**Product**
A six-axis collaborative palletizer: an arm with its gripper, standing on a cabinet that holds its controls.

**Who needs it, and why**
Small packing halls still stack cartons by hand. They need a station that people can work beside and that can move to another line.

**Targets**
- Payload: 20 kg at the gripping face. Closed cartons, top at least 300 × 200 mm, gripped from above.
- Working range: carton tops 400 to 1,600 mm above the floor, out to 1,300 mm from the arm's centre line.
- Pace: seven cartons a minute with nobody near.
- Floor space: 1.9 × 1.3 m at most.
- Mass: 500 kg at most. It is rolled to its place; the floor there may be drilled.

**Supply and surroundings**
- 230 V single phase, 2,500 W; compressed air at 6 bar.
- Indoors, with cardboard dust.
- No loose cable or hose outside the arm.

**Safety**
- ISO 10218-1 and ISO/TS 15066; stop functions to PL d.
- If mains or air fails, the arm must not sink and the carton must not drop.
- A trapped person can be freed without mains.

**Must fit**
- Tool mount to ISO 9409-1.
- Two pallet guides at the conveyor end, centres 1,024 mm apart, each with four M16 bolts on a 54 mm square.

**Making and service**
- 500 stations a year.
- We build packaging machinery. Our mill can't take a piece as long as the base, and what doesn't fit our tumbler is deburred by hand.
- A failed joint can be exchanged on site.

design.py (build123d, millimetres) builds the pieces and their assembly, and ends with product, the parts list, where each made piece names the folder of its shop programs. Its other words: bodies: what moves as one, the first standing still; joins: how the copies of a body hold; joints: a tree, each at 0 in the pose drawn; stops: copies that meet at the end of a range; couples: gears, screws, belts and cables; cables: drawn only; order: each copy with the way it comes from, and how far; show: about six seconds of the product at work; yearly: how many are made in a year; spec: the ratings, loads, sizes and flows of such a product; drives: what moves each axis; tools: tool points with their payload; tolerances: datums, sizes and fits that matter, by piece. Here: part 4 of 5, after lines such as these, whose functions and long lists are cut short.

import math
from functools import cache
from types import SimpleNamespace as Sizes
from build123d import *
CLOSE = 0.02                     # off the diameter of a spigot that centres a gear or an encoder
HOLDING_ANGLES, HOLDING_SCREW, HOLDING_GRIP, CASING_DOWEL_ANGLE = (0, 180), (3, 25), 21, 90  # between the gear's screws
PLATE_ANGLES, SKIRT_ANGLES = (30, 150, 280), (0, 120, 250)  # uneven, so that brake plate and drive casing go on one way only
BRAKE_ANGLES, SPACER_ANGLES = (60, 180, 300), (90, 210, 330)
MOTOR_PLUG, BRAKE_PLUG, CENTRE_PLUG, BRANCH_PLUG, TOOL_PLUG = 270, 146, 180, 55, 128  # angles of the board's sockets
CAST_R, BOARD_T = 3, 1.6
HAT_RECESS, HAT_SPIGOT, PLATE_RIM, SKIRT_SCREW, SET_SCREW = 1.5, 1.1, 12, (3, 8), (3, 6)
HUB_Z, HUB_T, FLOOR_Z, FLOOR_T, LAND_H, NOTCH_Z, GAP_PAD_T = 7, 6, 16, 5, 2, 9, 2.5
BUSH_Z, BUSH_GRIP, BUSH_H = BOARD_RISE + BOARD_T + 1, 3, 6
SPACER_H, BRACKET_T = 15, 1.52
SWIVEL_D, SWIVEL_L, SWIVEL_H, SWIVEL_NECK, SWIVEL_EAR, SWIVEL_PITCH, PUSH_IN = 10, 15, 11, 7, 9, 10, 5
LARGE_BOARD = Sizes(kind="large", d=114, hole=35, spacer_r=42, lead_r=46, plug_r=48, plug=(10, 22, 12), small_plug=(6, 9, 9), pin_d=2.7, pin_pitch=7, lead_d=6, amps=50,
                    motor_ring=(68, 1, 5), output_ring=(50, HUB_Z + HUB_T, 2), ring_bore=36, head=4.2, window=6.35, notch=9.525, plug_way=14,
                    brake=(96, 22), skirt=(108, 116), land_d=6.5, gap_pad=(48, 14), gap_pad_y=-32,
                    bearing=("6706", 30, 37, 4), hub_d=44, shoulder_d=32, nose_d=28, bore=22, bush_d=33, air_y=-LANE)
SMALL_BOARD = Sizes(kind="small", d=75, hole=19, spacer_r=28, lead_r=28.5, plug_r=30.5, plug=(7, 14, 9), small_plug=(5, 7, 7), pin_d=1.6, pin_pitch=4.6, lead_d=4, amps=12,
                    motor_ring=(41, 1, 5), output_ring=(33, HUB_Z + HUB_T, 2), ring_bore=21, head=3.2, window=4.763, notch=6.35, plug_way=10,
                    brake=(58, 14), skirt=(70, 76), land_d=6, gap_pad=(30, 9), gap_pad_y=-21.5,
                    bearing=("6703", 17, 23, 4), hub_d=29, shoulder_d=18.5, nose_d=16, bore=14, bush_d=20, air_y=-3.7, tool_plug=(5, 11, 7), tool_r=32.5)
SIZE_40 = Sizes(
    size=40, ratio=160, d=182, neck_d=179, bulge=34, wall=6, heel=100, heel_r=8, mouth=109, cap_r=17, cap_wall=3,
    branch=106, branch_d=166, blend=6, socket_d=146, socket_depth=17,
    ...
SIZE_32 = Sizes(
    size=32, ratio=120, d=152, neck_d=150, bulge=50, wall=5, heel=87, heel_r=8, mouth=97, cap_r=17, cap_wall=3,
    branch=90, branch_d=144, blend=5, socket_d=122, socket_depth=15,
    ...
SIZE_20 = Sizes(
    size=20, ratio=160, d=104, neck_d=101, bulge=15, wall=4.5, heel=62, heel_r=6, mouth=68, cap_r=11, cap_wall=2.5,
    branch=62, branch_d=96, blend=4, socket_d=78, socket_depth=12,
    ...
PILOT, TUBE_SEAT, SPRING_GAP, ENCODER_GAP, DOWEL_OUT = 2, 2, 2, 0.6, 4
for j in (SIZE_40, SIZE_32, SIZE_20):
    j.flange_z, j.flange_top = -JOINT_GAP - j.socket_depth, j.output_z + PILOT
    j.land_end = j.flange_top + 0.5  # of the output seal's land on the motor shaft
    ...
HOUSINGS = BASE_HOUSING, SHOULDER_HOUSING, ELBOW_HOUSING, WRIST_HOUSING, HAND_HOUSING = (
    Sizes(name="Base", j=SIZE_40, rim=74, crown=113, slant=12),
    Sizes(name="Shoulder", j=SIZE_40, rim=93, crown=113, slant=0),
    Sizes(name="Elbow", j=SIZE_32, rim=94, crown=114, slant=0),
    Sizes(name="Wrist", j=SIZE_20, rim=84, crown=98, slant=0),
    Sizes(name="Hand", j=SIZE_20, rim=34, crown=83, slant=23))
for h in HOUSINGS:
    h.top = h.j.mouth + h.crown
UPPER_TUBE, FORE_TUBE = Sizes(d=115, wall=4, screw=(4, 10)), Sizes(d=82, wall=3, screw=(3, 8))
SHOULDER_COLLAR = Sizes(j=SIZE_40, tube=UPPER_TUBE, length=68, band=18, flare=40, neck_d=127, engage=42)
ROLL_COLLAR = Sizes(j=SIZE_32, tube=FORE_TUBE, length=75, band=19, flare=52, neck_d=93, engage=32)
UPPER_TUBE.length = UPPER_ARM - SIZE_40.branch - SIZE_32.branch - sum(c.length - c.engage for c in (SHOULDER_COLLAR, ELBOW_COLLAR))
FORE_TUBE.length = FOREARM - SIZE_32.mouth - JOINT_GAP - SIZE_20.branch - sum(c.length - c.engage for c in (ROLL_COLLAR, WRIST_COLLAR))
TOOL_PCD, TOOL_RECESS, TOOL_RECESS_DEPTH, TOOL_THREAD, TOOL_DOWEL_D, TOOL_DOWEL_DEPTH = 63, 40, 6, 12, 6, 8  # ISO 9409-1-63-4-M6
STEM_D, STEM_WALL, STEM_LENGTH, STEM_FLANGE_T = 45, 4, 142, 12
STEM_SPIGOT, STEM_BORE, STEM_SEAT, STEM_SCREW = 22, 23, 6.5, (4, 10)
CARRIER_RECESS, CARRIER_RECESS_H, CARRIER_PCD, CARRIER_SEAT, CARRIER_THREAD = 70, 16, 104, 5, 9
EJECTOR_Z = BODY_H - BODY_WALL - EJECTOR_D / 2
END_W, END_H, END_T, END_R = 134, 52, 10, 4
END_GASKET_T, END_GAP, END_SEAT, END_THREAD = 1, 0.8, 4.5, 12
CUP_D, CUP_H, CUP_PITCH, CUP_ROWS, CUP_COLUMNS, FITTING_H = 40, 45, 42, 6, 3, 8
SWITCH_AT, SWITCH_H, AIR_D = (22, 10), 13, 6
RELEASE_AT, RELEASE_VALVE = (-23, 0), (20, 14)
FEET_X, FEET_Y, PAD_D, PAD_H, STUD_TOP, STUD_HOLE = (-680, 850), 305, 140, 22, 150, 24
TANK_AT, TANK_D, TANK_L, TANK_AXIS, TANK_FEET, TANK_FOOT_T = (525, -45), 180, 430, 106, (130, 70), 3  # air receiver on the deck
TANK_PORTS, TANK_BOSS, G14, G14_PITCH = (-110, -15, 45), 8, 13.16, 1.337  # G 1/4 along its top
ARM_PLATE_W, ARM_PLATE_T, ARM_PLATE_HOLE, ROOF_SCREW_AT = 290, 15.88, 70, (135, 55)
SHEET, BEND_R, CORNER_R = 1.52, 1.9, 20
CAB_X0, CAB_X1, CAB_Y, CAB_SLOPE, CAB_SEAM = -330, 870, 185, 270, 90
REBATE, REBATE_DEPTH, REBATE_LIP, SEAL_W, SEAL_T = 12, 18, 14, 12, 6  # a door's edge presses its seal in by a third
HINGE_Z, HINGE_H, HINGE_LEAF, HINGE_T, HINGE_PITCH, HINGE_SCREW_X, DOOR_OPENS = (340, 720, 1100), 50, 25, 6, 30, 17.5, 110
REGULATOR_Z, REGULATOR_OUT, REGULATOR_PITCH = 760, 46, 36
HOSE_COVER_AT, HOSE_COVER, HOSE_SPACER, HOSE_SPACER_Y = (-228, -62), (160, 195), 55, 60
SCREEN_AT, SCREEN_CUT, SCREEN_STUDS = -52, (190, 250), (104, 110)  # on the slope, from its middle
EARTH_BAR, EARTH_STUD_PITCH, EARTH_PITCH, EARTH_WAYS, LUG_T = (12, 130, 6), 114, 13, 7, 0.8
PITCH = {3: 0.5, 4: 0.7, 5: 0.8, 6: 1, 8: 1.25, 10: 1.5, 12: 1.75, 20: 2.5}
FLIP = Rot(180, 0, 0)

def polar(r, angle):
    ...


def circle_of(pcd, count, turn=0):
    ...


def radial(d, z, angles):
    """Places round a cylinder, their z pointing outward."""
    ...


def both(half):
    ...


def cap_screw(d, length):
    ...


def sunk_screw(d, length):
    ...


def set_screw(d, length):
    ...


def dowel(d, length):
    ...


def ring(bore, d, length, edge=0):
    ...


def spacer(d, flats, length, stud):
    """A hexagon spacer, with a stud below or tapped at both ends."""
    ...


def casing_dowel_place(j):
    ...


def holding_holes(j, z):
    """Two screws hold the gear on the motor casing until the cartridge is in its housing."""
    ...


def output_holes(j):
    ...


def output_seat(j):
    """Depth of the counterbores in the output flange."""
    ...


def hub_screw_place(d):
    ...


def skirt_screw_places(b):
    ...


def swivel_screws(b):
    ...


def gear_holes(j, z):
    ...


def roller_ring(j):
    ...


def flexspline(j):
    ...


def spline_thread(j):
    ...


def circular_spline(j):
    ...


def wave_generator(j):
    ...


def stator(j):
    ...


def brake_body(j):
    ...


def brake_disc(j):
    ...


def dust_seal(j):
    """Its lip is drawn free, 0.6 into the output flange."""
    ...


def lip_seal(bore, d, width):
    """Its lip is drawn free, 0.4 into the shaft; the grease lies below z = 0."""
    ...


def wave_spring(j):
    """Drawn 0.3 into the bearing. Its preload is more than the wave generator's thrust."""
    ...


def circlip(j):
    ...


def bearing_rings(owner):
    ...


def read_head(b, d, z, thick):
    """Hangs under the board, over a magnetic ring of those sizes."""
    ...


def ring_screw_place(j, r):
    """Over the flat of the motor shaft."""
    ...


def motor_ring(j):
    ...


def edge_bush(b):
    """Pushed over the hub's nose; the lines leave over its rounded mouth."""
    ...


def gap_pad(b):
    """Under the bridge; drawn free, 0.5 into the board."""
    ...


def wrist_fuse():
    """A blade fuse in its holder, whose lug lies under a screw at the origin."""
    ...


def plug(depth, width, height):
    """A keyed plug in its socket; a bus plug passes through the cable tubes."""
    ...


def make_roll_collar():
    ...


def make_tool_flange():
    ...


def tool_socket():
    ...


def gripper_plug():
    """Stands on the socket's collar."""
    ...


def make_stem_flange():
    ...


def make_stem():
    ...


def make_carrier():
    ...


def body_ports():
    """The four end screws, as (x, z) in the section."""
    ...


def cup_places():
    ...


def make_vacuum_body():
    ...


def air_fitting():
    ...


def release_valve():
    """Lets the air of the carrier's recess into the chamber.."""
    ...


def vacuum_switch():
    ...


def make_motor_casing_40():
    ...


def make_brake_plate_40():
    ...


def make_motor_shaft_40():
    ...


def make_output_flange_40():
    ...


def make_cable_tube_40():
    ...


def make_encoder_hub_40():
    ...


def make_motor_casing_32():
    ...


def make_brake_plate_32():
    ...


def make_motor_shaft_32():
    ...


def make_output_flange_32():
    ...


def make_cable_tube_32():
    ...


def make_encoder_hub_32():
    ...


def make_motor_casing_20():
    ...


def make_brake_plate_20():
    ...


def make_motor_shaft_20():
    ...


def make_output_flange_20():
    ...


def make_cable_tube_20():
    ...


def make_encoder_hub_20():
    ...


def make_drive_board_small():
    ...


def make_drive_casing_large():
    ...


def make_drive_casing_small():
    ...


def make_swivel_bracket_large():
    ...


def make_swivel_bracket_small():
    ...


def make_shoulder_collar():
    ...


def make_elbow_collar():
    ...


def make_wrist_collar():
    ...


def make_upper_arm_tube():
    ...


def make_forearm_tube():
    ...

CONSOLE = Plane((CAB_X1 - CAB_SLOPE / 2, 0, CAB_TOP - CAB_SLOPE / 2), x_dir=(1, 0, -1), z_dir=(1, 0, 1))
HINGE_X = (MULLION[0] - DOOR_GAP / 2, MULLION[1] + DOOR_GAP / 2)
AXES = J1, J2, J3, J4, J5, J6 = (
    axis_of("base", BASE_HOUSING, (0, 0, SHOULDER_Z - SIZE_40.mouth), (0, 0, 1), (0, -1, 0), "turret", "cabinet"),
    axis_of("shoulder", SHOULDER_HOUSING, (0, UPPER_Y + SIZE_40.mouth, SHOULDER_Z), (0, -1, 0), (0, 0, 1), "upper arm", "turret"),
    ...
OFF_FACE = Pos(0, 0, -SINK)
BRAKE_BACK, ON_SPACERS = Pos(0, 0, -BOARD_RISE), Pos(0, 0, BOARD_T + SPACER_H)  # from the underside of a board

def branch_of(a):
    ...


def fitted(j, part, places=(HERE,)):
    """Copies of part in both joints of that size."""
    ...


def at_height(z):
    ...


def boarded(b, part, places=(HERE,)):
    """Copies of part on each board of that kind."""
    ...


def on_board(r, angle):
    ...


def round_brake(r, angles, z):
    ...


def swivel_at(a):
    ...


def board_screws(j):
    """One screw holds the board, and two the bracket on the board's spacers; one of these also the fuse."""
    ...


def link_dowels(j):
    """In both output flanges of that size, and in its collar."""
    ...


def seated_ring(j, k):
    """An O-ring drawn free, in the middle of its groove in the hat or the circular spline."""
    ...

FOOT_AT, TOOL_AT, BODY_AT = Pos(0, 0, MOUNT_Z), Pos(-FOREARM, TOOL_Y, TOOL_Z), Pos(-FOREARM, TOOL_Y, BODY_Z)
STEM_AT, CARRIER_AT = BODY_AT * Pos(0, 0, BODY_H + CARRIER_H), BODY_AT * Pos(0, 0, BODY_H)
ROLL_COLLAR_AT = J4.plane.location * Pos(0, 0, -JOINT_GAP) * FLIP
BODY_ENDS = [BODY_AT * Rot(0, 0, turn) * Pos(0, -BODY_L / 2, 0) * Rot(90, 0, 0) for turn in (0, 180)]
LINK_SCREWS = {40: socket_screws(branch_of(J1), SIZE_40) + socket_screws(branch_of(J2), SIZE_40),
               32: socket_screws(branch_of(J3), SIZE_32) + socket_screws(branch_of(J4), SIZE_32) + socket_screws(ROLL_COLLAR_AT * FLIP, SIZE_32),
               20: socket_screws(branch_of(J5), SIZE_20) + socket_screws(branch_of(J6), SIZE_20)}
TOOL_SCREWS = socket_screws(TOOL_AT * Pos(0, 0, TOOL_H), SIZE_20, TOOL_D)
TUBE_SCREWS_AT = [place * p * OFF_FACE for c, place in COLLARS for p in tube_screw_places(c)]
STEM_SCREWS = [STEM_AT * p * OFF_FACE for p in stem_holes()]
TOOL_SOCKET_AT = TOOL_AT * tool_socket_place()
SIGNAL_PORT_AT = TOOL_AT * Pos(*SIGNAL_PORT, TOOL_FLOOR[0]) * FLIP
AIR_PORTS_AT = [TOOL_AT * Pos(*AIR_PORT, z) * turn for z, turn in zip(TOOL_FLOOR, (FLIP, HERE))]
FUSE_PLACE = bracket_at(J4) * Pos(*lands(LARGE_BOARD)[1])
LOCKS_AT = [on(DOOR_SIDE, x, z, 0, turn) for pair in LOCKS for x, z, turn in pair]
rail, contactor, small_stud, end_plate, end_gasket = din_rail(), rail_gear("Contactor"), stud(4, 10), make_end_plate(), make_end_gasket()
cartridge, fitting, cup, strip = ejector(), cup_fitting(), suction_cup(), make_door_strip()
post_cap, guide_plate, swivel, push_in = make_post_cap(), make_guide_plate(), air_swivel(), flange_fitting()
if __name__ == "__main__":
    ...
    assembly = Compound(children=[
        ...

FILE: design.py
        *boarded(LARGE_BOARD, plug(*LARGE_BOARD.small_plug), [on_board(LARGE_BOARD.lead_r, BRAKE_PLUG)]),  # Brake plug large
        *boarded(LARGE_BOARD, make_drive_casing_large(), [BRAKE_BACK]),  # Drive casing large
        *boarded(LARGE_BOARD, sunk_screw(*SKIRT_SCREW), [BRAKE_BACK * p * OFF_FACE for p in skirt_screw_places(LARGE_BOARD)]),  # Skirt screw large
        *boarded(LARGE_BOARD, gap_pad(LARGE_BOARD)),  # Gap pad large
        *boarded(LARGE_BOARD, bearing_rings(LARGE_BOARD)[0], [BRAKE_BACK * Pos(0, 0, FLOOR_Z)]),  # Hub bearing inner ring large
        *boarded(LARGE_BOARD, bearing_rings(LARGE_BOARD)[1], [BRAKE_BACK * Pos(0, 0, FLOOR_Z)]),  # Hub bearing outer ring large
        *boarded(LARGE_BOARD, edge_bush(LARGE_BOARD), [BRAKE_BACK * Pos(0, 0, BUSH_Z)]),  # Edge bush large
        *boarded(LARGE_BOARD, make_swivel_bracket_large(), [ON_SPACERS]),  # Swivel bracket large
        *boarded(LARGE_BOARD, cap_screw(3, 6), [ON_SPACERS * Pos(x, y) * FLIP for x, y in swivel_screws(LARGE_BOARD)]),  # Swivel screw large
        *boarded(SMALL_BOARD, make_drive_board_small()),  # Drive board small
        *boarded(SMALL_BOARD, read_head(SMALL_BOARD, *SMALL_BOARD.motor_ring), [Rot(0, 0, 180)]),  # Motor encoder head small
        *boarded(SMALL_BOARD, read_head(SMALL_BOARD, *SMALL_BOARD.output_ring)),  # Output encoder head small
        *boarded(SMALL_BOARD, plug(*SMALL_BOARD.plug), [on_board(SMALL_BOARD.plug_r, CENTRE_PLUG), on_board(SMALL_BOARD.plug_r, BRANCH_PLUG)]),  # Bus plug small
        *boarded(SMALL_BOARD, plug(*SMALL_BOARD.plug), [on_board(SMALL_BOARD.lead_r, MOTOR_PLUG)]),  # Motor plug small
        *boarded(SMALL_BOARD, plug(*SMALL_BOARD.small_plug), [on_board(SMALL_BOARD.lead_r, BRAKE_PLUG)]),  # Brake plug small
        *boarded(SMALL_BOARD, plug(*SMALL_BOARD.tool_plug), [on_board(SMALL_BOARD.tool_r, TOOL_PLUG)]),  # Tool plug small
        *boarded(SMALL_BOARD, make_drive_casing_small(), [BRAKE_BACK]),  # Drive casing small
        *boarded(SMALL_BOARD, sunk_screw(*SKIRT_SCREW), [BRAKE_BACK * p * OFF_FACE for p in skirt_screw_places(SMALL_BOARD)]),  # Skirt screw small
        *boarded(SMALL_BOARD, gap_pad(SMALL_BOARD)),  # Gap pad small
        *boarded(SMALL_BOARD, bearing_rings(SMALL_BOARD)[0], [BRAKE_BACK * Pos(0, 0, FLOOR_Z)]),  # Hub bearing inner ring small
        *boarded(SMALL_BOARD, bearing_rings(SMALL_BOARD)[1], [BRAKE_BACK * Pos(0, 0, FLOOR_Z)]),  # Hub bearing outer ring small
        *boarded(SMALL_BOARD, edge_bush(SMALL_BOARD), [BRAKE_BACK * Pos(0, 0, BUSH_Z)]),  # Edge bush small
        *boarded(SMALL_BOARD, make_swivel_bracket_small(), [ON_SPACERS]),  # Swivel bracket small
        *boarded(SMALL_BOARD, cap_screw(3, 6), [ON_SPACERS * Pos(x, y) * FLIP for x, y in swivel_screws(SMALL_BOARD)]),  # Swivel screw small
        *[swivel_at(a) * swivel for a in AXES],  # Air swivel
        FUSE_PLACE * wrist_fuse(),  # Wrist fuse-1
        *fitted(SIZE_40, make_motor_casing_40()),  # Motor casing 40
        *fitted(SIZE_40, make_brake_plate_40()),  # Brake plate 40
        *fitted(SIZE_40, make_motor_shaft_40()),  # Motor shaft 40
        *fitted(SIZE_40, make_output_flange_40()),  # Output flange 40
        *fitted(SIZE_40, make_cable_tube_40()),  # Cable tube 40
        *fitted(SIZE_40, make_encoder_hub_40(), at_height(SIZE_40.brake_back)),  # Encoder hub 40
        *fitted(SIZE_40, set_screw(*SET_SCREW), [Pos(0, 0, SIZE_40.brake_back) * hub_screw_place(SIZE_40.tube_seat - CLOSE + 2 * SET_SCREW[1])]),  # Hub screw 40
        *fitted(SIZE_40, roller_ring(SIZE_40)),  # Output bearing 40

        *fitted(SIZE_40, flexspline(SIZE_40)),  # Flexspline 40
        *fitted(SIZE_40, circular_spline(SIZE_40)),  # Circular spline 40
        *fitted(SIZE_40, wave_generator(SIZE_40)),  # Wave generator 40
        *fitted(SIZE_40, stator(SIZE_40)),  # Stator 40
        *fitted(SIZE_40, ring(SIZE_40.shoulder_d, SIZE_40.rotor_d, SIZE_40.stator[3], 0.4), at_height(SIZE_40.stator[2])),  # Rotor 40
        *fitted(SIZE_40, bearing_rings(SIZE_40)[0], at_height(SIZE_40.bearing_z) + at_height(SIZE_40.plate_z)),  # Bearing inner ring 40
        *fitted(SIZE_40, bearing_rings(SIZE_40)[1], at_height(SIZE_40.bearing_z) + at_height(SIZE_40.plate_z)),  # Bearing outer ring 40
        *fitted(SIZE_40, wave_spring(SIZE_40), at_height(SIZE_40.plate_z + SIZE_40.bearing[3])),  # Wave spring 40
        *fitted(SIZE_40, lip_seal(SIZE_40.bearing[1], *SIZE_40.seal), at_height(SIZE_40.hub_z)),  # Lip seal 40
        *fitted(SIZE_40, lip_seal(*SIZE_40.output_seal), [Pos(0, 0, SIZE_40.flange_top) * FLIP]),  # Output seal 40
        *seated_ring(SIZE_40, 0),  # Hat O-ring 40
        *seated_ring(SIZE_40, 1),  # Spline O-ring 40
        *fitted(SIZE_40, dust_seal(SIZE_40)),  # Dust seal 40
        *fitted(SIZE_40, circlip(SIZE_40), at_height(SIZE_40.cam[0] - SIZE_40.clip[0]) + at_height(sum(SIZE_40.disc))),  # Circlip 40
        *fitted(SIZE_40, brake_body(SIZE_40)),  # Brake 40
        *fitted(SIZE_40, brake_disc(SIZE_40)),  # Brake disc 40
        *fitted(SIZE_40, motor_ring(SIZE_40)),  # Motor encoder ring 40
        *fitted(SIZE_40, set_screw(*SET_SCREW), [ring_screw_place(SIZE_40, SIZE_40.seat_d / 2 - SIZE_40.flat + SET_SCREW[1])]),  # Ring screw 40
        *fitted(SIZE_40, ring(SIZE_40.board.ring_bore, *SIZE_40.board.output_ring[::2], 0.2), at_height(SIZE_40.brake_back + SIZE_40.board.output_ring[1])),  # Output encoder ring 40
        *fitted(SIZE_40, spacer(3, 5.5, SPACER_H, 6), round_brake(SIZE_40.board.spacer_r, SPACER_ANGLES[1:], SIZE_40.board_z + BOARD_T)),  # Board spacer 40
        *[place * cap_screw(3, 8) for place in board_screws(SIZE_40)],  # Board screw 40
        *fitted(SIZE_40, cap_screw(*SIZE_40.brake_screw), round_brake(SIZE_40.brake_r, BRAKE_ANGLES, SIZE_40.brake_back)),  # Brake screw 40
        *fitted(SIZE_40, sunk_screw(*SIZE_40.plate_screw), [p * OFF_FACE for p in radial(SIZE_40.casing_d, SIZE_40.plate_screw_z, PLATE_ANGLES)]),  # Plate screw 40
        *fitted(SIZE_40, cap_screw(*SIZE_40.gear_screw), [Pos(p) * FLIP for p in gear_holes(SIZE_40, SIZE_40.gear_z)]),  # Gear screw 40
        *fitted(SIZE_40, cap_screw(*HOLDING_SCREW), [Pos(p) * FLIP for p in holding_holes(SIZE_40, SIZE_40.casing_z - HOLDING_GRIP)]),  # Holding screw 40
        *fitted(SIZE_40, dowel(*SIZE_40.casing_dowel), [casing_dowel_place(SIZE_40) * Pos(0, 0, DOWEL_OUT - SIZE_40.casing_dowel[1])]),  # Casing dowel 40
        *fitted(SIZE_40, cap_screw(*SIZE_40.output_screw), [Pos(x, y, SIZE_40.flange_z + output_seat(SIZE_40)) * FLIP for x, y in output_holes(SIZE_40)]),  # Output screw 40
        *[place * sunk_screw(*SIZE_40.link_screw) for place in LINK_SCREWS[40]],  # Link screw 40
        *link_dowels(SIZE_40),  # Link dowel 40
        *fitted(SIZE_32, make_motor_casing_32()),  # Motor casing 32
        *fitted(SIZE_32, make_brake_plate_32()),  # Brake plate 32
        *fitted(SIZE_32, make_motor_shaft_32()),  # Motor shaft 32
        *fitted(SIZE_32, make_output_flange_32()),  # Output flange 32
        *fitted(SIZE_32, make_cable_tube_32()),  # Cable tube 32
        *fitted(SIZE_32, make_encoder_hub_32(), at_height(SIZE_32.brake_back)),  # Encoder hub 32
        *fitted(SIZE_32, set_screw(*SET_SCREW), [Pos(0, 0, SIZE_32.brake_back) * hub_screw_place(SIZE_32.tube_seat - CLOSE + 2 * SET_SCREW[1])]),  # Hub screw 32
        *fitted(SIZE_32, roller_ring(SIZE_32)),  # Output bearing 32
        *fitted(SIZE_32, flexspline(SIZE_32)),  # Flexspline 32
        *fitted(SIZE_32, circular_spline(SIZE_32)),  # Circular spline 32
        *fitted(SIZE_32, wave_generator(SIZE_32)),  # Wave generator 32
        *fitted(SIZE_32, stator(SIZE_32)),  # Stator 32
        *fitted(SIZE_32, ring(SIZE_32.shoulder_d, SIZE_32.rotor_d, SIZE_32.stator[3], 0.4), at_height(SIZE_32.stator[2])),  # Rotor 32
        *fitted(SIZE_32, bearing_rings(SIZE_32)[0], at_height(SIZE_32.bearing_z) + at_height(SIZE_32.plate_z)),  # Bearing inner ring 32
        *fitted(SIZE_32, bearing_rings(SIZE_32)[1], at_height(SIZE_32.bearing_z) + at_height(SIZE_32.plate_z)),  # Bearing outer ring 32
        *fitted(SIZE_32, wave_spring(SIZE_32), at_height(SIZE_32.plate_z + SIZE_32.bearing[3])),  # Wave spring 32
        *fitted(SIZE_32, lip_seal(SIZE_32.bearing[1], *SIZE_32.seal), at_height(SIZE_32.hub_z)),  # Lip seal 32
        *fitted(SIZE_32, lip_seal(*SIZE_32.output_seal), [Pos(0, 0, SIZE_32.flange_top) * FLIP]),  # Output seal 32
        *seated_ring(SIZE_32, 0),  # Hat O-ring 32
        *seated_ring(SIZE_32, 1),  # Spline O-ring 32
        *fitted(SIZE_32, dust_seal(SIZE_32)),  # Dust seal 32
        *fitted(SIZE_32, circlip(SIZE_32), at_height(SIZE_32.cam[0] - SIZE_32.clip[0]) + at_height(sum(SIZE_32.disc))),  # Circlip 32
        *fitted(SIZE_32, brake_body(SIZE_32)),  # Brake 32
        *fitted(SIZE_32, brake_disc(SIZE_32)),  # Brake disc 32
        *fitted(SIZE_32, motor_ring(SIZE_32)),  # Motor encoder ring 32
        *fitted(SIZE_32, set_screw(*SET_SCREW), [ring_screw_place(SIZE_32, SIZE_32.seat_d / 2 - SIZE_32.flat + SET_SCREW[1])]),  # Ring screw 32
        *fitted(SIZE_32, ring(SIZE_32.board.ring_bore, *SIZE_32.board.output_ring[::2], 0.2), at_height(SIZE_32.brake_back + SIZE_32.board.output_ring[1])),  # Output encoder ring 32
        *fitted(SIZE_32, spacer(3, 5.5, SPACER_H, 6), round_brake(SIZE_32.board.spacer_r, SPACER_ANGLES[1:], SIZE_32.board_z + BOARD_T)),  # Board spacer 32
        *[place * cap_screw(3, 8) for place in board_screws(SIZE_32)],  # Board screw 32
        *fitted(SIZE_32, cap_screw(*SIZE_32.brake_screw), round_brake(SIZE_32.brake_r, BRAKE_ANGLES, SIZE_32.brake_back)),  # Brake screw 32
        *fitted(SIZE_32, sunk_screw(*SIZE_32.plate_screw), [p * OFF_FACE for p in radial(SIZE_32.casing_d, SIZE_32.plate_screw_z, PLATE_ANGLES)]),  # Plate screw 32
        *fitted(SIZE_32, cap_screw(*SIZE_32.gear_screw), [Pos(p) * FLIP for p in gear_holes(SIZE_32, SIZE_32.gear_z)]),  # Gear screw 32
        *fitted(SIZE_32, cap_screw(*HOLDING_SCREW), [Pos(p) * FLIP for p in holding_holes(SIZE_32, SIZE_32.casing_z - HOLDING_GRIP)]),  # Holding screw 32
        *fitted(SIZE_32, dowel(*SIZE_32.casing_dowel), [casing_dowel_place(SIZE_32) * Pos(0, 0, DOWEL_OUT - SIZE_32.casing_dowel[1])]),  # Casing dowel 32
        *fitted(SIZE_32, cap_screw(*SIZE_32.output_screw), [Pos(x, y, SIZE_32.flange_z + output_seat(SIZE_32)) * FLIP for x, y in output_holes(SIZE_32)]),  # Output screw 32
        *[place * sunk_screw(*SIZE_32.link_screw) for place in LINK_SCREWS[32]],  # Link screw 32
        *link_dowels(SIZE_32),  # Link dowel 32
        *fitted(SIZE_20, make_motor_casing_20()),  # Motor casing 20
        *fitted(SIZE_20, make_brake_plate_20()),  # Brake plate 20
        *fitted(SIZE_20, make_motor_shaft_20()),  # Motor shaft 20
        *fitted(SIZE_20, make_output_flange_20()),  # Output flange 20
        *fitted(SIZE_20, make_cable_tube_20()),  # Cable tube 20
        *fitted(SIZE_20, make_encoder_hub_20(), at_height(SIZE_20.brake_back)),  # Encoder hub 20
        *fitted(SIZE_20, set_screw(*SET_SCREW), [Pos(0, 0, SIZE_20.brake_back) * hub_screw_place(SIZE_20.tube_seat - CLOSE + 2 * SET_SCREW[1])]),  # Hub screw 20
        *fitted(SIZE_20, roller_ring(SIZE_20)),  # Output bearing 20
        *fitted(SIZE_20, flexspline(SIZE_20)),  # Flexspline 20
        *fitted(SIZE_20, circular_spline(SIZE_20)),  # Circular spline 20
        *fitted(SIZE_20, wave_generator(SIZE_20)),  # Wave generator 20
        *fitted(SIZE_20, stator(SIZE_20)),  # Stator 20
        *fitted(SIZE_20, ring(SIZE_20.shoulder_d, SIZE_20.rotor_d, SIZE_20.stator[3], 0.4), at_height(SIZE_20.stator[2])),  # Rotor 20
        *fitted(SIZE_20, bearing_rings(SIZE_20)[0], at_height(SIZE_20.bearing_z) + at_height(SIZE_20.plate_z)),  # Bearing inner ring 20
        *fitted(SIZE_20, bearing_rings(SIZE_20)[1], at_height(SIZE_20.bearing_z) + at_height(SIZE_20.plate_z)),  # Bearing outer ring 20
        *fitted(SIZE_20, wave_spring(SIZE_20), at_height(SIZE_20.plate_z + SIZE_20.bearing[3])),  # Wave spring 20
        *fitted(SIZE_20, lip_seal(SIZE_20.bearing[1], *SIZE_20.seal), at_height(SIZE_20.hub_z)),  # Lip seal 20
        *fitted(SIZE_20, lip_seal(*SIZE_20.output_seal), [Pos(0, 0, SIZE_20.flange_top) * FLIP]),  # Output seal 20
        *seated_ring(SIZE_20, 0),  # Hat O-ring 20
        *seated_ring(SIZE_20, 1),  # Spline O-ring 20
        *fitted(SIZE_20, dust_seal(SIZE_20)),  # Dust seal 20
        *fitted(SIZE_20, circlip(SIZE_20), at_height(SIZE_20.cam[0] - SIZE_20.clip[0]) + at_height(sum(SIZE_20.disc))),  # Circlip 20
        *fitted(SIZE_20, brake_body(SIZE_20)),  # Brake 20
        *fitted(SIZE_20, brake_disc(SIZE_20)),  # Brake disc 20
        *fitted(SIZE_20, motor_ring(SIZE_20)),  # Motor encoder ring 20
        *fitted(SIZE_20, set_screw(*SET_SCREW), [ring_screw_place(SIZE_20, SIZE_20.seat_d / 2 - SIZE_20.flat + SET_SCREW[1])]),  # Ring screw 20
        *fitted(SIZE_20, ring(SIZE_20.board.ring_bore, *SIZE_20.board.output_ring[::2], 0.2), at_height(SIZE_20.brake_back + SIZE_20.board.output_ring[1])),  # Output encoder ring 20
        *fitted(SIZE_20, spacer(3, 5.5, SPACER_H, 6), round_brake(SIZE_20.board.spacer_r, SPACER_ANGLES[1:], SIZE_20.board_z + BOARD_T)),  # Board spacer 20
        *[place * cap_screw(3, 8) for place in board_screws(SIZE_20)],  # Board screw 20
        *fitted(SIZE_20, cap_screw(*SIZE_20.brake_screw), round_brake(SIZE_20.brake_r, BRAKE_ANGLES, SIZE_20.brake_back)),  # Brake screw 20
        *fitted(SIZE_20, sunk_screw(*SIZE_20.plate_screw), [p * OFF_FACE for p in radial(SIZE_20.casing_d, SIZE_20.plate_screw_z, PLATE_ANGLES)]),  # Plate screw 20
        *fitted(SIZE_20, cap_screw(*SIZE_20.gear_screw), [Pos(p) * FLIP for p in gear_holes(SIZE_20, SIZE_20.gear_z)]),  # Gear screw 20
        *fitted(SIZE_20, cap_screw(*HOLDING_SCREW), [Pos(p) * FLIP for p in holding_holes(SIZE_20, SIZE_20.casing_z - HOLDING_GRIP)]),  # Holding screw 20
        *fitted(SIZE_20, dowel(*SIZE_20.casing_dowel), [casing_dowel_place(SIZE_20) * Pos(0, 0, DOWEL_OUT - SIZE_20.casing_dowel[1])]),  # Casing dowel 20
        *fitted(SIZE_20, cap_screw(*SIZE_20.output_screw), [Pos(x, y, SIZE_20.flange_z + output_seat(SIZE_20)) * FLIP for x, y in output_holes(SIZE_20)]),  # Output screw 20
        *[place * sunk_screw(*SIZE_20.link_screw) for place in LINK_SCREWS[20]],  # Link screw 20
        *link_dowels(SIZE_20),  # Link dowel 20
        branch_of(J2) * make_shoulder_collar(),  # Shoulder collar-1
        branch_of(J2) * Pos(0, 0, SHOULDER_COLLAR.length - SHOULDER_COLLAR.engage) * make_upper_arm_tube(),  # Upper arm tube-1
        branch_of(J3) * make_elbow_collar(),  # Elbow collar-1
        ROLL_COLLAR_AT * make_roll_collar(),  # Roll collar-1
        ROLL_COLLAR_AT * Pos(0, 0, ROLL_COLLAR.length - ROLL_COLLAR.engage) * make_forearm_tube(),  # Forearm tube-1
        branch_of(J5) * make_wrist_collar(),  # Wrist collar-1
        *[place * sunk_screw(*UPPER_TUBE.screw) for place in TUBE_SCREWS_AT[:8]],  # Upper arm screw
        *[place * sunk_screw(*FORE_TUBE.screw) for place in TUBE_SCREWS_AT[8:]],  # Forearm screw
        TOOL_AT * make_tool_flange(),  # Tool flange-1
        *[place * sunk_screw(4, 12) for place in TOOL_SCREWS],  # Tool flange screw
        TOOL_SOCKET_AT * tool_socket(),  # Tool socket-1
        SIGNAL_PORT_AT * tool_socket(),  # Gripper socket-1
        SIGNAL_PORT_AT * Pos(0, 0, 2) * gripper_plug(),  # Gripper plug-1
        *[place * push_in for place in AIR_PORTS_AT],  # Flange fitting
        TOOL_AT * Pos(TOOL_PCD / 2, 0, TOOL_DOWEL_DEPTH - 14.5) * dowel(TOOL_DOWEL_D, 14),  # Tool dowel-1
        TOOL_AT * make_stem_flange(),  # Stem flange-1
        *[TOOL_AT * Pos(x, y, STEM_SEAT - STEM_FLANGE_T) * FLIP * cap_screw(6, 16) for x, y in circle_of(TOOL_PCD, 4, 45)],  # Stem flange screw
        STEM_AT * make_stem(),  # Stem-1
        *[place * sunk_screw(*STEM_SCREW) for place in STEM_SCREWS],  # Stem screw
        CARRIER_AT * make_carrier(),  # Carrier-1
        *[CARRIER_AT * Pos(x, y, CARRIER_SEAT) * cap_screw(5, 12) for x, y in circle_of(CARRIER_PCD, 4, 45)],  # Carrier screw
        BODY_AT * make_vacuum_body(),  # Vacuum body-1
        *[end * end_gasket for end in BODY_ENDS],  # End gasket
        *[end * Pos(0, 0, END_GAP) * end_plate for end in BODY_ENDS],  # End plate
        *[end * Pos(x, z, END_GAP + END_T - END_SEAT) * cap_screw(4, 16) for end in BODY_ENDS for x, z in body_ports()],  # End screw
        *[end * Pos(0, EJECTOR_Z, 0) * cartridge for end in BODY_ENDS],  # Ejector
        CARRIER_AT * air_fitting(),  # Air fitting-1
        CARRIER_AT * Pos(*SWITCH_AT, 0) * vacuum_switch(),  # Vacuum switch-1
        CARRIER_AT * Pos(*RELEASE_AT, 0) * release_valve(),  # Release valve-1
        *[BODY_AT * Pos(x, y, 0) * fitting for x, y in cup_places()],  # Cup valve
        *[BODY_AT * Pos(x, y, -FITTING_H) * cup for x, y in cup_places()],  # Suction cup
    ])

# ---------------------------------------------------------------- product
WHITE, SILVER, BLACK, CHARCOAL = "#e6e6e6 paint", "#d2d2d2 paint", "#333434 paint", "#303131 plastic"
ALUMINIUM, STEEL, COLD_ROLLED = "aluminium 6061-T6", "mild steel S235", "steel DC01"
pieces, joins = {}, []
bodies = {name: [] for name in ("cabinet", "turret", "upper arm", "elbow link", "forearm", "hand", "tool")}


def made(name, material, finish, **more):
    pieces[name] = {"folder": name.lower().replace(" ", "_"), "material": material, "finish": finish, **more}


def bought(name, what, finish=None, grams=None, **more):
    pieces[name] = {"bought": what, **({"finish": finish} if finish else {}), **({"grams": grams} if grams else {}), **more}


def thread(male, d, start, end, pitch=None):
    return {"male": male, "d": d, "pitch": pitch or PITCH[d], "from": list(start), "to": list(end)}


def axial(male, d, z0, z1, pitch=None, at=(0, 0)):
    return thread(male, d, (*at, z0), (*at, z1), pitch)


def copies(name, count, first=1):
    return [f"{name}-{k}" for k in range(first, first + count)]


def mine(a, name, count=1):
    """The copies of a module's piece that belong to this axis."""
    return copies(f"{name} {a.j.size}", count, 1 + count * (AXES.index(a) % 2))


def one(a, name):
    return mine(a, name)[0]


def shell(a, name):
    return f"{a.h.name} {name}-{2 if a is J4 else 1}"


def with_board(a, name, count=1):
    return copies(f"{name} {a.j.board.kind}", count, 1 + count * (AXES.index(a) % 4))


def board_of(a):
    return with_board(a, "Drive board")[0]


def numbers(vector):
    return [round(v, 4) + 0.0 for v in vector]


def way(place, local=(0, 0, 1)):
    return numbers((place * Pos(local)).position - place.position)


def put(names, toward=None, travel=0, **more):
    return {"put": [names] if isinstance(names, str) else list(names), **({"from": numbers(toward), "travel": travel} if toward else {}), **more}


def each(names, places, travel=40):
    """Screws that each come in along their own axis."""
    return [put(name, way(place), travel) for name, place in zip(names, places)]


def group(name, steps, toward, travel, **more):
    return [{"group": name, "steps": steps}, put("@" + name, toward, travel, **more)]


# base, pedestal and cabinet
for name in ("Deck plate", "Beam", "Beam cap", "Guide plate", "Side rail", "Rear rail", "Cross member", "Front under plate", "Rear under plate", "Foot boss",
             "Sole plate", "Post", "Post cap", "Brace", "Arm plate"):
    made(name, STEEL, BLACK)
for name in ("Door wall", "Back wall", "Roof", "Door frame", "Left door", "Right door", "Service panel"):
    made(name, COLD_ROLLED, WHITE)
for name in ("Hinge bar", "Door strip", "Door side angle", "Back angle"):
    made(name, STEEL, WHITE)
made("Hose cover", COLD_ROLLED, "#202121 paint")
made("Mounting panel", "galvanised steel DX51D", "zinc steel")
# The installer anchors each pad to the floor: unanchored, a hard stop with the arm out over a pallet would lift the far feet. The anchors come with the station and aren't drawn
bought("Levelling foot", "levelling foot M20 x 120, 140 pad with two anchor holes, 20 kN", "chrome", 1500, material="stainless steel 304", threads=[axial(True, 20, PAD_H + 22, STUD_TOP)])
# The castors swivel and roll, and the feet screw up to let them down; both are drawn standing, without joints
bought("Castor fork", "swivel castor 75, 200 kg", "zinc steel", 520)
bought("Castor wheel", "swivel castor 75, 200 kg", "dark grey plastic", 150)
for name, what in {"Foot lock nut": "ISO4032 M20", "Castor screw": "ISO4762 M8x12", "Pedestal bolt": "ISO4762 M12x40", "Pedestal nut": "ISO7040 M12",
                   "Arm plate bolt": "ISO4762 M10x20",
                   "Hinge screw": "ISO10642 M5x16", "Door screw": "ISO7380 M4x10", "Frame earth screw": "ISO4762 M6x12",
                   "Cam screw": "ISO7380 M5x8", "Door earth stud": "STUD M4x10", "Door earth nut": "ISO4032 M4", "Service stud": "STUD M4x10",
                   "Service earth stud": "STUD M4x10", "Service earth nut": "ISO4032 M4",
                   "Service nut": "ISO4032 M4", "Regulator screw": "ISO7380 M5x10", "Cover screw": "ISO7380 M4x10", "Screen nut": "ISO4032 M4",
                   "Earth stud": "STUD M6x16", "Earth nut": "ISO4032 M6", "Panel standoff": "STANDOFF M6x12", "Panel screw": "ISO4762 M6x12",
                   "Panel stud": "STUD M4x10", "Rail nut": "ISO4032 M4", "Box nut": "ISO4032 M4", "Foot dowel": "ISO2338 8x16", "Foot bolt": "ISO4762 M10x25",
                   "Foot screw": "ISO10642 M6x25", "Cap screw": "ISO4762 M3x16", "Upper arm screw": "ISO10642 M4x10", "Forearm screw": "ISO10642 M3x8",
                   "Tool flange screw": "ISO10642 M4x12",
                   "Tool dowel": "ISO2338 6x14", "Stem flange screw": "ISO4762 M6x16", "Stem screw": "ISO10642 M4x10", "Carrier screw": "ISO4762 M5x12",
                   "End screw": "ISO4762 M4x16"}.items():
    bought(name, what)
for name in ("Floor screw", "Roof screw", "Receiver screw"):
    bought(name, "flanged button head screw M6 x 12, ISO 7380-2", "zinc steel", 4, threads=[axial(True, 6, 0, -12)])
for name in ("Upper arm screw", "Forearm screw", "Cap screw", "Cover screw"):
    pieces[name]["finish"] = "blackened steel"
for name in ("Hinge screw", "Foot bolt", "Foot screw", "Tool flange screw", "Stem screw", "Carrier screw", "End screw", "Foot lock nut"):
    pieces[name]["finish"] = "zinc steel"
for name in ("Door earth stud", "Service stud", "Service earth stud", "Earth stud"):
    pieces[name]["finish"] = WHITE
for name in ("Left door seal", "Right door seal"):
    bought(name, f"self-adhesive EPDM foam strip {SEAL_W} x {SEAL_T}, {name.split()[0].lower()} door", "black foam", 30, material="foam")
HINGE, LOCK = "cabinet hinge 50 x 50 with stop at 110 degrees", "quarter-turn cam lock M22"
bought("Hinge fixed leaf", HINGE, "#c8c8c8 paint", 55, material="zinc")
bought("Hinge door leaf", HINGE, "#c8c8c8 paint", 45, material="zinc",
       threads=[thread(False, 4, (-HINGE_SCREW_X, HINGE_T, z), (-HINGE_SCREW_X, 0, z)) for z in both(HINGE_PITCH / 2)])
bought("Door handle", "snap-in recessed pull 90 x 22", "#3a3a3a plastic", 12, material="ABS")
bought("Lock barrel", LOCK, "chrome", 35, material="zinc", threads=[axial(True, 22, -1, -18, 1.5)])
bought("Lock spindle", LOCK, "chrome", 18, material="zinc", threads=[axial(False, 5, -REBATE_DEPTH - SHEET - 2.9, -REBATE_DEPTH - SHEET + 7)])
bought("Lock cam", "lock cam 37 x 22 x 3 with ramp", "zinc steel", 16)
bought("Ring nut", "lock nut M22 x 1.5", "black plastic", 4, threads=[axial(False, 22, 0, -5, 1.5)])
for name in ("Socket nut", "Safety socket nut"):
    bought(name, "lock nut M16 x 1.5", "black plastic", 3, threads=[axial(False, 16, 0, -5, 1.5)])
M22 = [axial(True, 22, 0, -9, 1.5)]
bought("Push button", "push button 22 mm, 24 V 1 A", "#3d8f4a plastic", 35, threads=M22)
bought("Brake release button", "hold-to-run push button 22 mm, 24 V 1 A", "#d9b320 plastic", 35, threads=M22)
bought("Emergency stop", "emergency stop switch 22 mm, two channels, 24 V 3 A", "#c0281e plastic", 60, threads=M22)
bought("Blanking plug", "blanking plug 22 mm", "#9a9a9a plastic", 8, threads=M22)
bought("Mains inlet", "locking panel plug M22, 3 poles, 230 V 16 A", "black plastic", 30, threads=M22)
bought("Sensor socket", "panel socket M16, 5 poles, 24 V 4 A", "#1c1c1c plastic", 15, threads=[axial(True, 16, 0, -9, 1.5)])
bought("Safety socket", "panel socket M16, 8 poles, 24 V 2 A", "#d9b320 plastic", 15, threads=[axial(True, 16, 0, -9, 1.5)])
bought("Isolator handle", "main switch handle, lockable", "#c0281e plastic", 70, threads=[axial(True, 22, 0, -10, 1.5)])
bought("Isolator switch", "main switch, two poles, 230 V 25 A", "grey plastic", 130, threads=[axial(False, 22, 0, -12, 1.5)])
bought("Filter fan", "snap-in filter fan 125 x 125, 24 V 7 W", "#d8d8d4 plastic", 420, material="ABS")
bought("Outlet filter", "snap-in outlet filter 125 x 125", "#d8d8d4 plastic", 130, material="ABS")
bought("Cable entry", "snap-in cable entry hood 100 x 40, knock-outs closed", "#141414 plastic", 60, material="ABS")
bought("Touch screen", "touch screen 12 inch, 24 V 15 W", "#22262a plastic", 1600,
       threads=[axial(True, 4, 0, -9, at=(u, v)) for u in both(SCREEN_STUDS[0]) for v in both(SCREEN_STUDS[1])])
bought("Air regulator", "air filter-regulator G 1/4 with gauge, 10 bar", "#1c1c1c paint", 380,
       threads=[*[axial(False, 5, 0, 12, at=(u, 0)) for u in both(REGULATOR_PITCH / 2)], thread(False, 40, (0, -26, REGULATOR_OUT), (0, -16, REGULATOR_OUT), 1.5)])
bought("Filter bowl", "metal filter bowl M40 x 1.5 with drain, 10 bar", "#d6d8d8 paint", 90, threads=[axial(True, 40, 18, 26, 1.5)])
TANK_TOP, G14_STUD = TANK_AXIS + TANK_D / 2 + TANK_BOSS, [axial(True, G14, 0, -9, G14_PITCH)]
bought("Air receiver", "air receiver 10 l, 11 bar, with feet, drain and three ports G 1/4", "#2f5f9e paint", 4500,
       threads=[axial(False, G14, TANK_TOP, TANK_TOP - 12, G14_PITCH, at=(x, 0)) for x in TANK_PORTS])
bought("Check valve", "non-return valve G 1/4 with push-in inlet for 6 mm tube, 10 bar", "brass", 30, threads=G14_STUD)
bought("Receiver fitting", "push-in fitting G 1/4 for 6 mm tube", "brass", 15, threads=G14_STUD)
bought("Pressure switch", "pressure switch G 1/4, opens under 5.5 bar, 24 V 1 A", "black plastic", 60, threads=G14_STUD)
bought("Cover spacer", "hexagon spacer M4 x 55", "zinc steel", 20, threads=[axial(False, 4, 0, 12), axial(False, 4, HOSE_SPACER, HOSE_SPACER - 12)])
bought("Earth bar", f"brass earth bar, {EARTH_WAYS} screw terminals for 6 mm2", "brass", 85)
for name, d in (("Door earth lug", 4), ("Service earth lug", 4), ("Frame earth lug", 6)):
    bought(name, f"toothed ring terminal M{d}, bent up, for 4 mm2", "zinc steel", 2, material="copper")
bought("Arm grommet", f"slit cable entry grommet {ARM_PLATE_HOLE}, for {SIZE_40.cable_d} and {AIR_D} mm", "black rubber", 80, material="rubber EPDM")
bought("DIN rail", "top-hat rail 35 x 7.5 x 420", "zinc steel", 150)
for name, what, grams in (("Breaker", "circuit breaker C16, two poles, 230 V 16 A", 240), ("Mains filter", "mains filter 230 V 16 A", 450),
                          ("Logic supply", "power supply 230 V to 24 V 5 A, at least 85 % efficient", 600), ("Backup unit", "DC UPS 24 V 5 A with 1.2 Ah battery, its fuse and charger", 1900),
                          ("Release supply", "converter 24 V to 48 V 1 A with enable input and output diode", 200),
                          ("Safety relay", "safety controller, 8 two-channel inputs, delayed outputs, safe CAN with speed monitor, PL d, 24 V", 350),
                          ("Contactor", "DC contactor 48 V 80 A with mirror contact, coil 24 V", 480), ("Shunt regulator", "shunt regulator 52 V with 200 W braking resistor", 900),
                          ("Bus breaker", "electronic DC circuit breaker 48 V, limits inrush to 80 A, trips at 60 A within 0.1 s", 180),
                          ("Terminals", "terminal strip with earth terminals, 230 V 76 A", 350), ("Vacuum valve", "bistable 3/2 solenoid valve 24 V 2 W, 500 l/min", 180),
                          ("IO module", "I/O module, 16 inputs and 16 outputs, 24 V", 300)):
    bought(name, what + ", with rail clip", "#c9cbc8 plastic", grams)
bought("Bus supply", "power supply 230 V to 48 V 62 A, 3000 W, at least 90 % efficient", "aluminium", 4000)
bought("Controller", "robot controller 24 V 60 W", "#5b6066 paint", 3800)

# Screws in the arm, the gripper, the castors and the locks go in with threadlocker, which is not listed as a join
# Studs and standoffs clinch into their sheet; they are drawn without head and knurl, as pressed
FRAME = ["Beam-1", *copies("Side rail", 2), "Rear rail-1", *copies("Cross member", 2)]
joins += [[name, "Deck plate-1", "weld"] for name in FRAME]  # MIG throughout
joins += [[name, "Beam-1", "weld"] for name in (*copies("Guide plate", 2), *copies("Beam cap", 2), *copies("Side rail", 2), "Front under plate-1")]
joins += [[name, rail, "weld"] for rail in copies("Side rail", 2) for name in ("Rear rail-1", *copies("Cross member", 2), "Front under plate-1", "Rear under plate-1")]
joins += [[boss, f"{end} under plate-1", "weld"] for boss, end in zip(copies("Foot boss", 4), ("Front", "Front", "Rear", "Rear"))]
joins += [[f"Post-{k}", plate, "weld"] for k in range(1, 5) for plate in ("Sole plate-1", f"Post cap-{k}")]
joins += [[brace, f"Post-{k}", "weld"] for brace, posts in zip(copies("Brace", 4), ((3, 4), (2, 4), (1, 2), (1, 3))) for k in posts]
joins += [[name, "Door wall-1", "weld"] for name in ("Back wall-1", "Roof-1", "Door frame-1", "Hinge bar-1", "Door side angle-1")]
joins += [[name, "Back wall-1", "weld"] for name in ("Roof-1", "Back angle-1")] + [["Hinge bar-1", "Door frame-1", "weld"]]
joins += [[f"{side} door seal-1", "Door frame-1", "glue"] for side in ("Left", "Right")]
joins += [[name, "Door wall-1", "press"] for name in copies("Service stud", 6)] + [[name, "Back wall-1", "press"] for name in (*copies("Earth stud", 2), *copies("Panel standoff", 4))]
joins += [["Service earth stud-1", "Service panel-1", "press"], *[[name, "Mounting panel-1", "press"] for name in copies("Panel stud", 12)]]
joins += [["Filter fan-1", "Roof-1", "snap"], ["Cable entry-1", "Roof-1", "snap"], ["Outlet filter-1", "Back wall-1", "snap"]]
ON_RAILS = (["Breaker-1", "Mains filter-1", "Logic supply-1", "Backup unit-1", "Safety relay-1", "Contactor-1", "Contactor-2", "Shunt regulator-1"],
            ["Terminals-1", "Release supply-1", "Vacuum valve-1", "Bus breaker-1", "IO module-1"])
joins += [[name, rail, "clamp"] for names, rail in zip(ON_RAILS, copies("DIN rail", 2)) for name in names]
joins += [[name, "Arm plate-1", "press"] for name in (*copies("Foot dowel", 2), "Arm grommet-1")]

ABOVE, BELOW, FRONT, REAR, NEAR, FAR = (0, 0, 1), (0, 0, -1), (-1, 0, 0), (1, 0, 0), (0, -1, 0), (0, 1, 0)
SLOPE_OUT, SLOPE_IN = way(CONSOLE.location), way(CONSOLE.location, BELOW)


order = [put("Deck plate-1"), *[put(name, BELOW, 130) for name in FRAME], put("Guide plate-1", NEAR, 110), put("Guide plate-2", FAR, 110), put("Beam cap-1", NEAR, 20), put("Beam cap-2", FAR, 20),
         put(["Front under plate-1", "Rear under plate-1"], BELOW, 30), put(copies("Foot boss", 4), BELOW, 40)]
order += group("pedestal", [put("Sole plate-1"), put(copies("Post", 4), ABOVE, 50), *[put(f"Brace-{k + 1}", (*polar(1, 90 * k), 0), 120) for k in range(4)],
                            put(copies("Post cap", 4), ABOVE, 30), put("Arm plate-1", ABOVE, 50), put(copies("Arm plate bolt", 4), ABOVE, 40), put(copies("Foot dowel", 2), ABOVE, 30)], ABOVE, 50)
order += [put(copies("Pedestal bolt", 8), ABOVE, 50), put(copies("Pedestal nut", 8), BELOW, 140),
          put(copies("Frame earth lug", 2), ABOVE, 20), put(copies("Frame earth screw", 2), ABOVE, 20), put("Arm grommet-1", ABOVE, 30),
          put("Air receiver-1", ABOVE, 50), put(copies("Receiver screw", 4), ABOVE, 14), put(["Check valve-1", "Receiver fitting-1", "Pressure switch-1"], ABOVE, 20)]
for k in range(1, 5):
    order.append(put([f"Castor fork-{k}", f"Castor wheel-{k}"], BELOW, 50))
order.append(put(copies("Castor screw", 16), BELOW, 100))
for k in range(1, 5):
    order += group(f"foot {k}", [put(f"Levelling foot-{k}"), put(f"Foot lock nut-{k}", ABOVE, 90)], BELOW, 80)

joints, stops, door_steps = [], [], []
for k, side in enumerate(("Left", "Right")):
    door_name, hinges, locks = f"{side} door-1", range(3 * k + 1, 3 * k + 4), (2 * k + 1, 2 * k + 2)
    body = f"{side.lower()} door"
    bodies[body] = [door_name, *[f"Door {name}-{k + 1}" for name in ("strip", "handle", "earth stud", "earth lug", "earth nut")], *copies("Door screw", 6, 6 * k + 1),
                    *[f"Hinge door leaf-{n}" for n in hinges], *[f"{name}-{n}" for n in locks for name in ("Lock barrel", "Ring nut")]]
    joins += [[f"Door strip-{k + 1}", door_name, "weld"], [f"Door handle-{k + 1}", door_name, "snap"], [f"Door earth stud-{k + 1}", door_name, "press"]]
    joints.append({"name": body, "type": "hinge", "on": "cabinet", "moves": body, "at": [HINGE_X[k], -CAB_Y - HINGE_T, HINGE_Z[1]], "axis": [0, 0, 1 - 2 * k],
                   "range": [0, DOOR_OPENS], "after": {f"lock {n}": 90 for n in locks}})
    stops.append({"joint": body, "at": DOOR_OPENS, "between": [f"Hinge door leaf-{hinges[1]}", f"Hinge fixed leaf-{hinges[1]}"]})
    for n in locks:
        bodies[f"lock {n}"] = [f"Lock spindle-{n}", f"Lock cam-{n}", f"Cam screw-{n}"]
        joints.append({"name": f"lock {n}", "type": "hinge", "on": body, "moves": f"lock {n}", "at": numbers(LOCKS_AT[n - 1].position), "axis": [0, 1, 0],
                       "range": [0, 90], "holds_by": [f"Lock cam-{n}", "Door frame-1"]})
        stops += [{"joint": f"lock {n}", "at": end, "between": [f"Lock spindle-{n}", f"Lock barrel-{n}"]} for end in (0, 90)]
    door_steps += group(body, [put(door_name), put(f"Door strip-{k + 1}", FAR, 30), put(f"Door earth stud-{k + 1}", NEAR, 20),
                               put(f"Door earth lug-{k + 1}", FAR, 30), put(f"Door earth nut-{k + 1}", FAR, 30), put(f"Door handle-{k + 1}", NEAR, 30),
                               *[put([f"Hinge fixed leaf-{n}", f"Hinge door leaf-{n}"], NEAR, 20) for n in hinges], put(copies("Door screw", 6, 6 * k + 1), FAR, 30),
                               *[put([f"Lock barrel-{n}", f"Lock spindle-{n}"], NEAR, 40) for n in locks], put([f"Ring nut-{n}" for n in locks], FAR, 40)], NEAR, 60)
door_steps += [put(copies("Hinge screw", 12), NEAR, 30), put(copies("Lock cam", 4), FAR, 30), put(copies("Cam screw", 4), FAR, 30)]

panel_steps = [put("Mounting panel-1"), put(copies("Panel stud", 12), FAR, 20), put(copies("DIN rail", 2), NEAR, 30), put(copies("Rail nut", 4), NEAR, 30),
               *[put(name, REAR, 500) for names in ON_RAILS for name in names], put(["Bus supply-1", "Controller-1"], NEAR, 130), put(copies("Box nut", 8), NEAR, 130)]
order += group("shell", [
    put("Door wall-1"), put(copies("Service stud", 6), FRONT, 20), put("Hinge bar-1", FAR, 30), put("Door frame-1", FAR, 30), put("Door side angle-1", FAR, 30),
    *group("back", [put("Back wall-1"), put([*copies("Earth stud", 2), *copies("Panel standoff", 4)], FAR, 30), put("Back angle-1", NEAR, 50)], REAR, 1250), put("Roof-1", SLOPE_OUT, 1200),
    put(["Left door seal-1", "Right door seal-1"], NEAR, 40), put("Earth bar-1", path=[[0, -60, 0], [0, 0, -300]]), put(copies("Earth nut", 2), NEAR, 30),
    *group("service", [put("Service panel-1"), put("Service earth stud-1", FRONT, 20), put("Service earth lug-1", REAR, 20), put("Service earth nut-1", REAR, 20),
                       put("Air regulator-1", FRONT, 30), put(copies("Regulator screw", 2), REAR, 30), put("Filter bowl-1", BELOW, 20)], REAR, 120),
    put(copies("Service nut", 6), REAR, 30), put(copies("Sensor socket", 2), FRONT, 40), put(copies("Socket nut", 2), REAR, 30),
    put("Touch screen-1", SLOPE_OUT, 60), put(copies("Screen nut", 4), SLOPE_IN, 30), put([*copies("Push button", 3), "Brake release button-1", "Emergency stop-1"], SLOPE_OUT, 70),
    put(copies("Safety socket", 2), REAR, 40), put(copies("Safety socket nut", 2), FRONT, 30),
    put(copies("Ring nut", 4, 5), path=[[-45, 0, -45], [0, 0, -800]]), put("Ring nut-12", path=[[-45, 0, -45], [0, 0, -100], [0, 40, 0], [0, 0, -700]]),
    put(["Mains inlet-1", "Isolator handle-1", "Filter fan-1"], REAR, 80), put(["Ring nut-9", "Isolator switch-1"], path=[[-90, 0, 0], [0, 0, -700]]),
    put("Outlet filter-1", FAR, 40), put([*copies("Blanking plug", 2), "Cable entry-1", *copies("Cover spacer", 2)], ABOVE, 30),
    put([*copies("Ring nut", 2, 10), *copies("Cover screw", 2)], BELOW, 30), put("Hose cover-1", ABOVE, 70), put(copies("Cover screw", 2, 3), ABOVE, 20),
    *group("panel", panel_steps, NEAR, 400), put(copies("Panel screw", 4), NEAR, 400), *door_steps], ABOVE, 1050)
order += [put(copies("Floor screw", 8), ABOVE, 30), put(copies("Roof screw", 4), ABOVE, 30)]

# arm
made("Arm foot", "aluminium A356", SILVER)
for h in HOUSINGS:
    made(f"{h.name} housing", "aluminium A356", SILVER)
    made(f"{h.name} cap", "ABS", CHARCOAL)
    made(f"{h.name} gasket", "foam", "black foam")

for b, amps, head_grams, plug_grams in ((LARGE_BOARD, 60, 1, 8), (SMALL_BOARD, 20, 0.4, 3)):
    made(f"Drive board {b.kind}", "FR4", "green")
    bought(f"Motor encoder head {b.kind}", f"encoder read head 17 bit 3.3 V, {b.motor_ring[0]} ring", "black plastic", head_grams)
    bought(f"Output encoder head {b.kind}", f"absolute encoder read head 20 bit 3.3 V, {b.output_ring[0]} ring", "black plastic", head_grams)
    bought(f"Bus plug {b.kind}", f"keyed plug and socket, 2 + 2 poles, 48 V {amps} A", "#d9b320 plastic", plug_grams)
    bought(f"Motor plug {b.kind}", f"keyed plug and socket, 3 poles, 48 V {amps} A", "#d9b320 plastic", plug_grams)
    bought(f"Brake plug {b.kind}", f"keyed plug and socket, 2 poles, {b.small_plug[1]} wide, 48 V 2 A", "white plastic", 1)
    made(f"Drive casing {b.kind}", ALUMINIUM, "aluminium")
    made(f"Swivel bracket {b.kind}", "galvanised steel DX51D", "zinc steel")
    bought(f"Skirt screw {b.kind}", "ISO10642 M{}x{}".format(*SKIRT_SCREW))
    bought(f"Swivel screw {b.kind}", "ISO4762 M3x6")
    bought(f"Gap pad {b.kind}", "self-adhesive insulating gap pad {} x {} x {}, 5 W/mK".format(*b.gap_pad, GAP_PAD_T), "#7f9fc0 rubber", material="silicone")
    for part, share in (("inner", 0.4), ("outer", 0.6)):
        bought(f"Hub bearing {part} ring {b.kind}", "deep groove ball bearing {} {} x {} x {}".format(*b.bearing), "steel", round(share * b.bearing[1] / 4, 1))
    bought(f"Edge bush {b.kind}", f"push-on end bush for a {b.nose_d} mm tube, bore {b.bore}", "white plastic", material="PA6")
bought("Tool plug small", "keyed plug and socket, 5 poles, 12 V 2 A", "white plastic", 1)
bought("Air swivel", "rotary push-in elbow for 6 mm tube, 10 bar", "aluminium", 14, threads=[axial(False, 3, 0, 7, at=(x, -SWIVEL_EAR)) for x in (0, SWIVEL_PITCH)])
bought("Wrist fuse", "blade fuse 58 V 15 A in a holder with screw lug", "black plastic", 6)
for name in ("Shoulder collar", "Elbow collar", "Roll collar", "Wrist collar"):
    made(name, ALUMINIUM, "#262727 paint")
for name in ("Upper arm tube", "Forearm tube"):
    made(name, ALUMINIUM, "#3c3d3d paint")
for j in (SIZE_40, SIZE_32, SIZE_20):
    s, g, b = j.size, j.grams, j.board
    for name, material, finish in (("Motor casing", ALUMINIUM, "aluminium"), ("Brake plate", ALUMINIUM, "aluminium"), ("Motor shaft", "alloy steel 42CrMo4", "steel"),
                                   ("Output flange", "aluminium 7075-T6", "aluminium"), ("Cable tube", "stainless steel 304", "stainless steel"),
                                   ("Encoder hub", "aluminium 7075-T6", "aluminium")):
        made(f"{name} {s}", material, finish)
    gear = f"strain wave reducer, hat type, size {s}, {j.ratio}:1, with crossed roller bearing"
    bought(f"Output bearing {s}", gear, "steel", g["ring"])
    bought(f"Flexspline {s}", gear, "blackened steel", g["flexspline"])
    bought(f"Circular spline {s}", gear, "steel", g["spline"],
           threads=[axial(False, j.output_screw[0], j.output_z, j.output_z + spline_thread(j), at=p) for p in output_holes(j)])
    bought(f"Wave generator {s}", gear, "steel", g["cam"])
    motor = f"frameless brushless motor {j.stator[0]} x {j.stator[3]}, 48 V {j.motor}"
    bought(f"Stator {s}", motor, "copper", g["stator"])
    bought(f"Rotor {s}", motor, "blackened steel", g["rotor"])
    bearing = f"BEARING {j.bearing[0]}" if s == 20 else "deep groove ball bearing {} {} x {} x {}".format(*j.bearing)
    bought(f"Bearing inner ring {s}", bearing, "steel", round(0.35 * g["bearing"]))
    bought(f"Bearing outer ring {s}", bearing, "steel", round(0.65 * g["bearing"]))
    bought(f"Wave spring {s}", f"wave spring washer for a {j.bearing[2]} mm bearing, {j.spring[2]} N at {SPRING_GAP} mm", "blackened steel", flexible=True, material="spring steel")
    bought(f"Lip seal {s}", f"radial shaft seal {j.bearing[1]} x {j.seal[0]} x {j.seal[1]} FKM", "black rubber", s // 2, material="rubber FKM")
    bought(f"Output seal {s}", "radial shaft seal {} x {} x {} FKM".format(*j.output_seal), "black rubber", s // 4, material="rubber FKM")
    bought(f"Dust seal {s}", f"rotary dust seal {j.socket_d} x {j.gear_d} x {j.output_z - 0.5} NBR", "grey rubber", s // 2, material="rubber NBR")
    for name, bore in zip(("Hat", "Spline"), j.rings):
        bought(f"{name} O-ring {s}", f"ORING {bore}x{j.cord[0]}", "black rubber", material="rubber NBR")
    bought(f"Circlip {s}", f"circlip DIN 471 {j.seat_d} x {j.clip[0]}", "blackened steel", s // 8, flexible=True, material="spring steel")
    brake = f"spring-applied brake {j.holding} N m, coil 48 V {s // 3} W"
    bought(f"Brake {s}", brake, "zinc steel", g["brake"])
    bought(f"Brake disc {s}", brake, "#6b5a48 plastic", g["disc"])
    bought(f"Motor encoder ring {s}", f"magnetic encoder ring {b.motor_ring[0]} x {j.seat_d - 1} on a hub with a tapped hole", "blackened steel", b.motor_ring[0],
           threads=[thread(False, SET_SCREW[0], *(numbers(ring_screw_place(j, d / 2).position) for d in (b.motor_ring[0], j.seat_d - 1)))])
    bought(f"Output encoder ring {s}", f"absolute magnetic encoder ring {b.output_ring[0]} x {b.ring_bore}", "blackened steel", b.output_ring[0] // 4)
    bought(f"Board spacer {s}", f"hexagon spacer M3 x {SPACER_H} with stud", "brass", 3, threads=[axial(True, 3, 0, -6), axial(False, 3, SPACER_H, SPACER_H - 9)])
    for name, norm, (d, length) in (("Board", "ISO4762", (3, 8)), ("Brake", "ISO4762", j.brake_screw), ("Plate", "ISO10642", j.plate_screw), ("Gear", "ISO4762", j.gear_screw),
                                    ("Output", "ISO4762", j.output_screw), ("Link", "ISO10642", j.link_screw), ("Holding", "ISO4762", HOLDING_SCREW),
                                    ("Hub", "ISO4026", SET_SCREW), ("Ring", "ISO4026", SET_SCREW)):
        bought(f"{name} screw {s}", f"{norm} M{d}x{length}", "zinc steel" if name == "Link" else None)
    for name, (d, length, *_) in (("Link", j.link_dowel), ("Casing", j.casing_dowel)):
        bought(f"{name} dowel {s}", f"ISO2338 {d}x{length}")

# Within these ranges the controller keeps the arm off the cabinet and off itself, and counts turns to spare the cables.
# Rated is the gear's permissible average torque and peak its repeated peak; through the gear the motors give 610, 290 and 73 N m without a pause.
# The controller keeps the mean over each cycle under rated, and lets the arm wait only folded or on its brakes, which hold 1290, 600 and 160 N m.
RATINGS = {"base": ((-360, 360), 586, 840, 120), "shoulder": ((-360, 360), 586, 840, 120), "elbow": ((-70, 250), 281, 459, 120),
           "forearm roll": ((-360, 360), 281, 459, 180), "wrist pitch": ((-360, 360), 64, 120, 180), "tool roll": ((-360, 360), 64, 120, 180)}
drives, couples, modules, arm_joints = [], [], {}, []
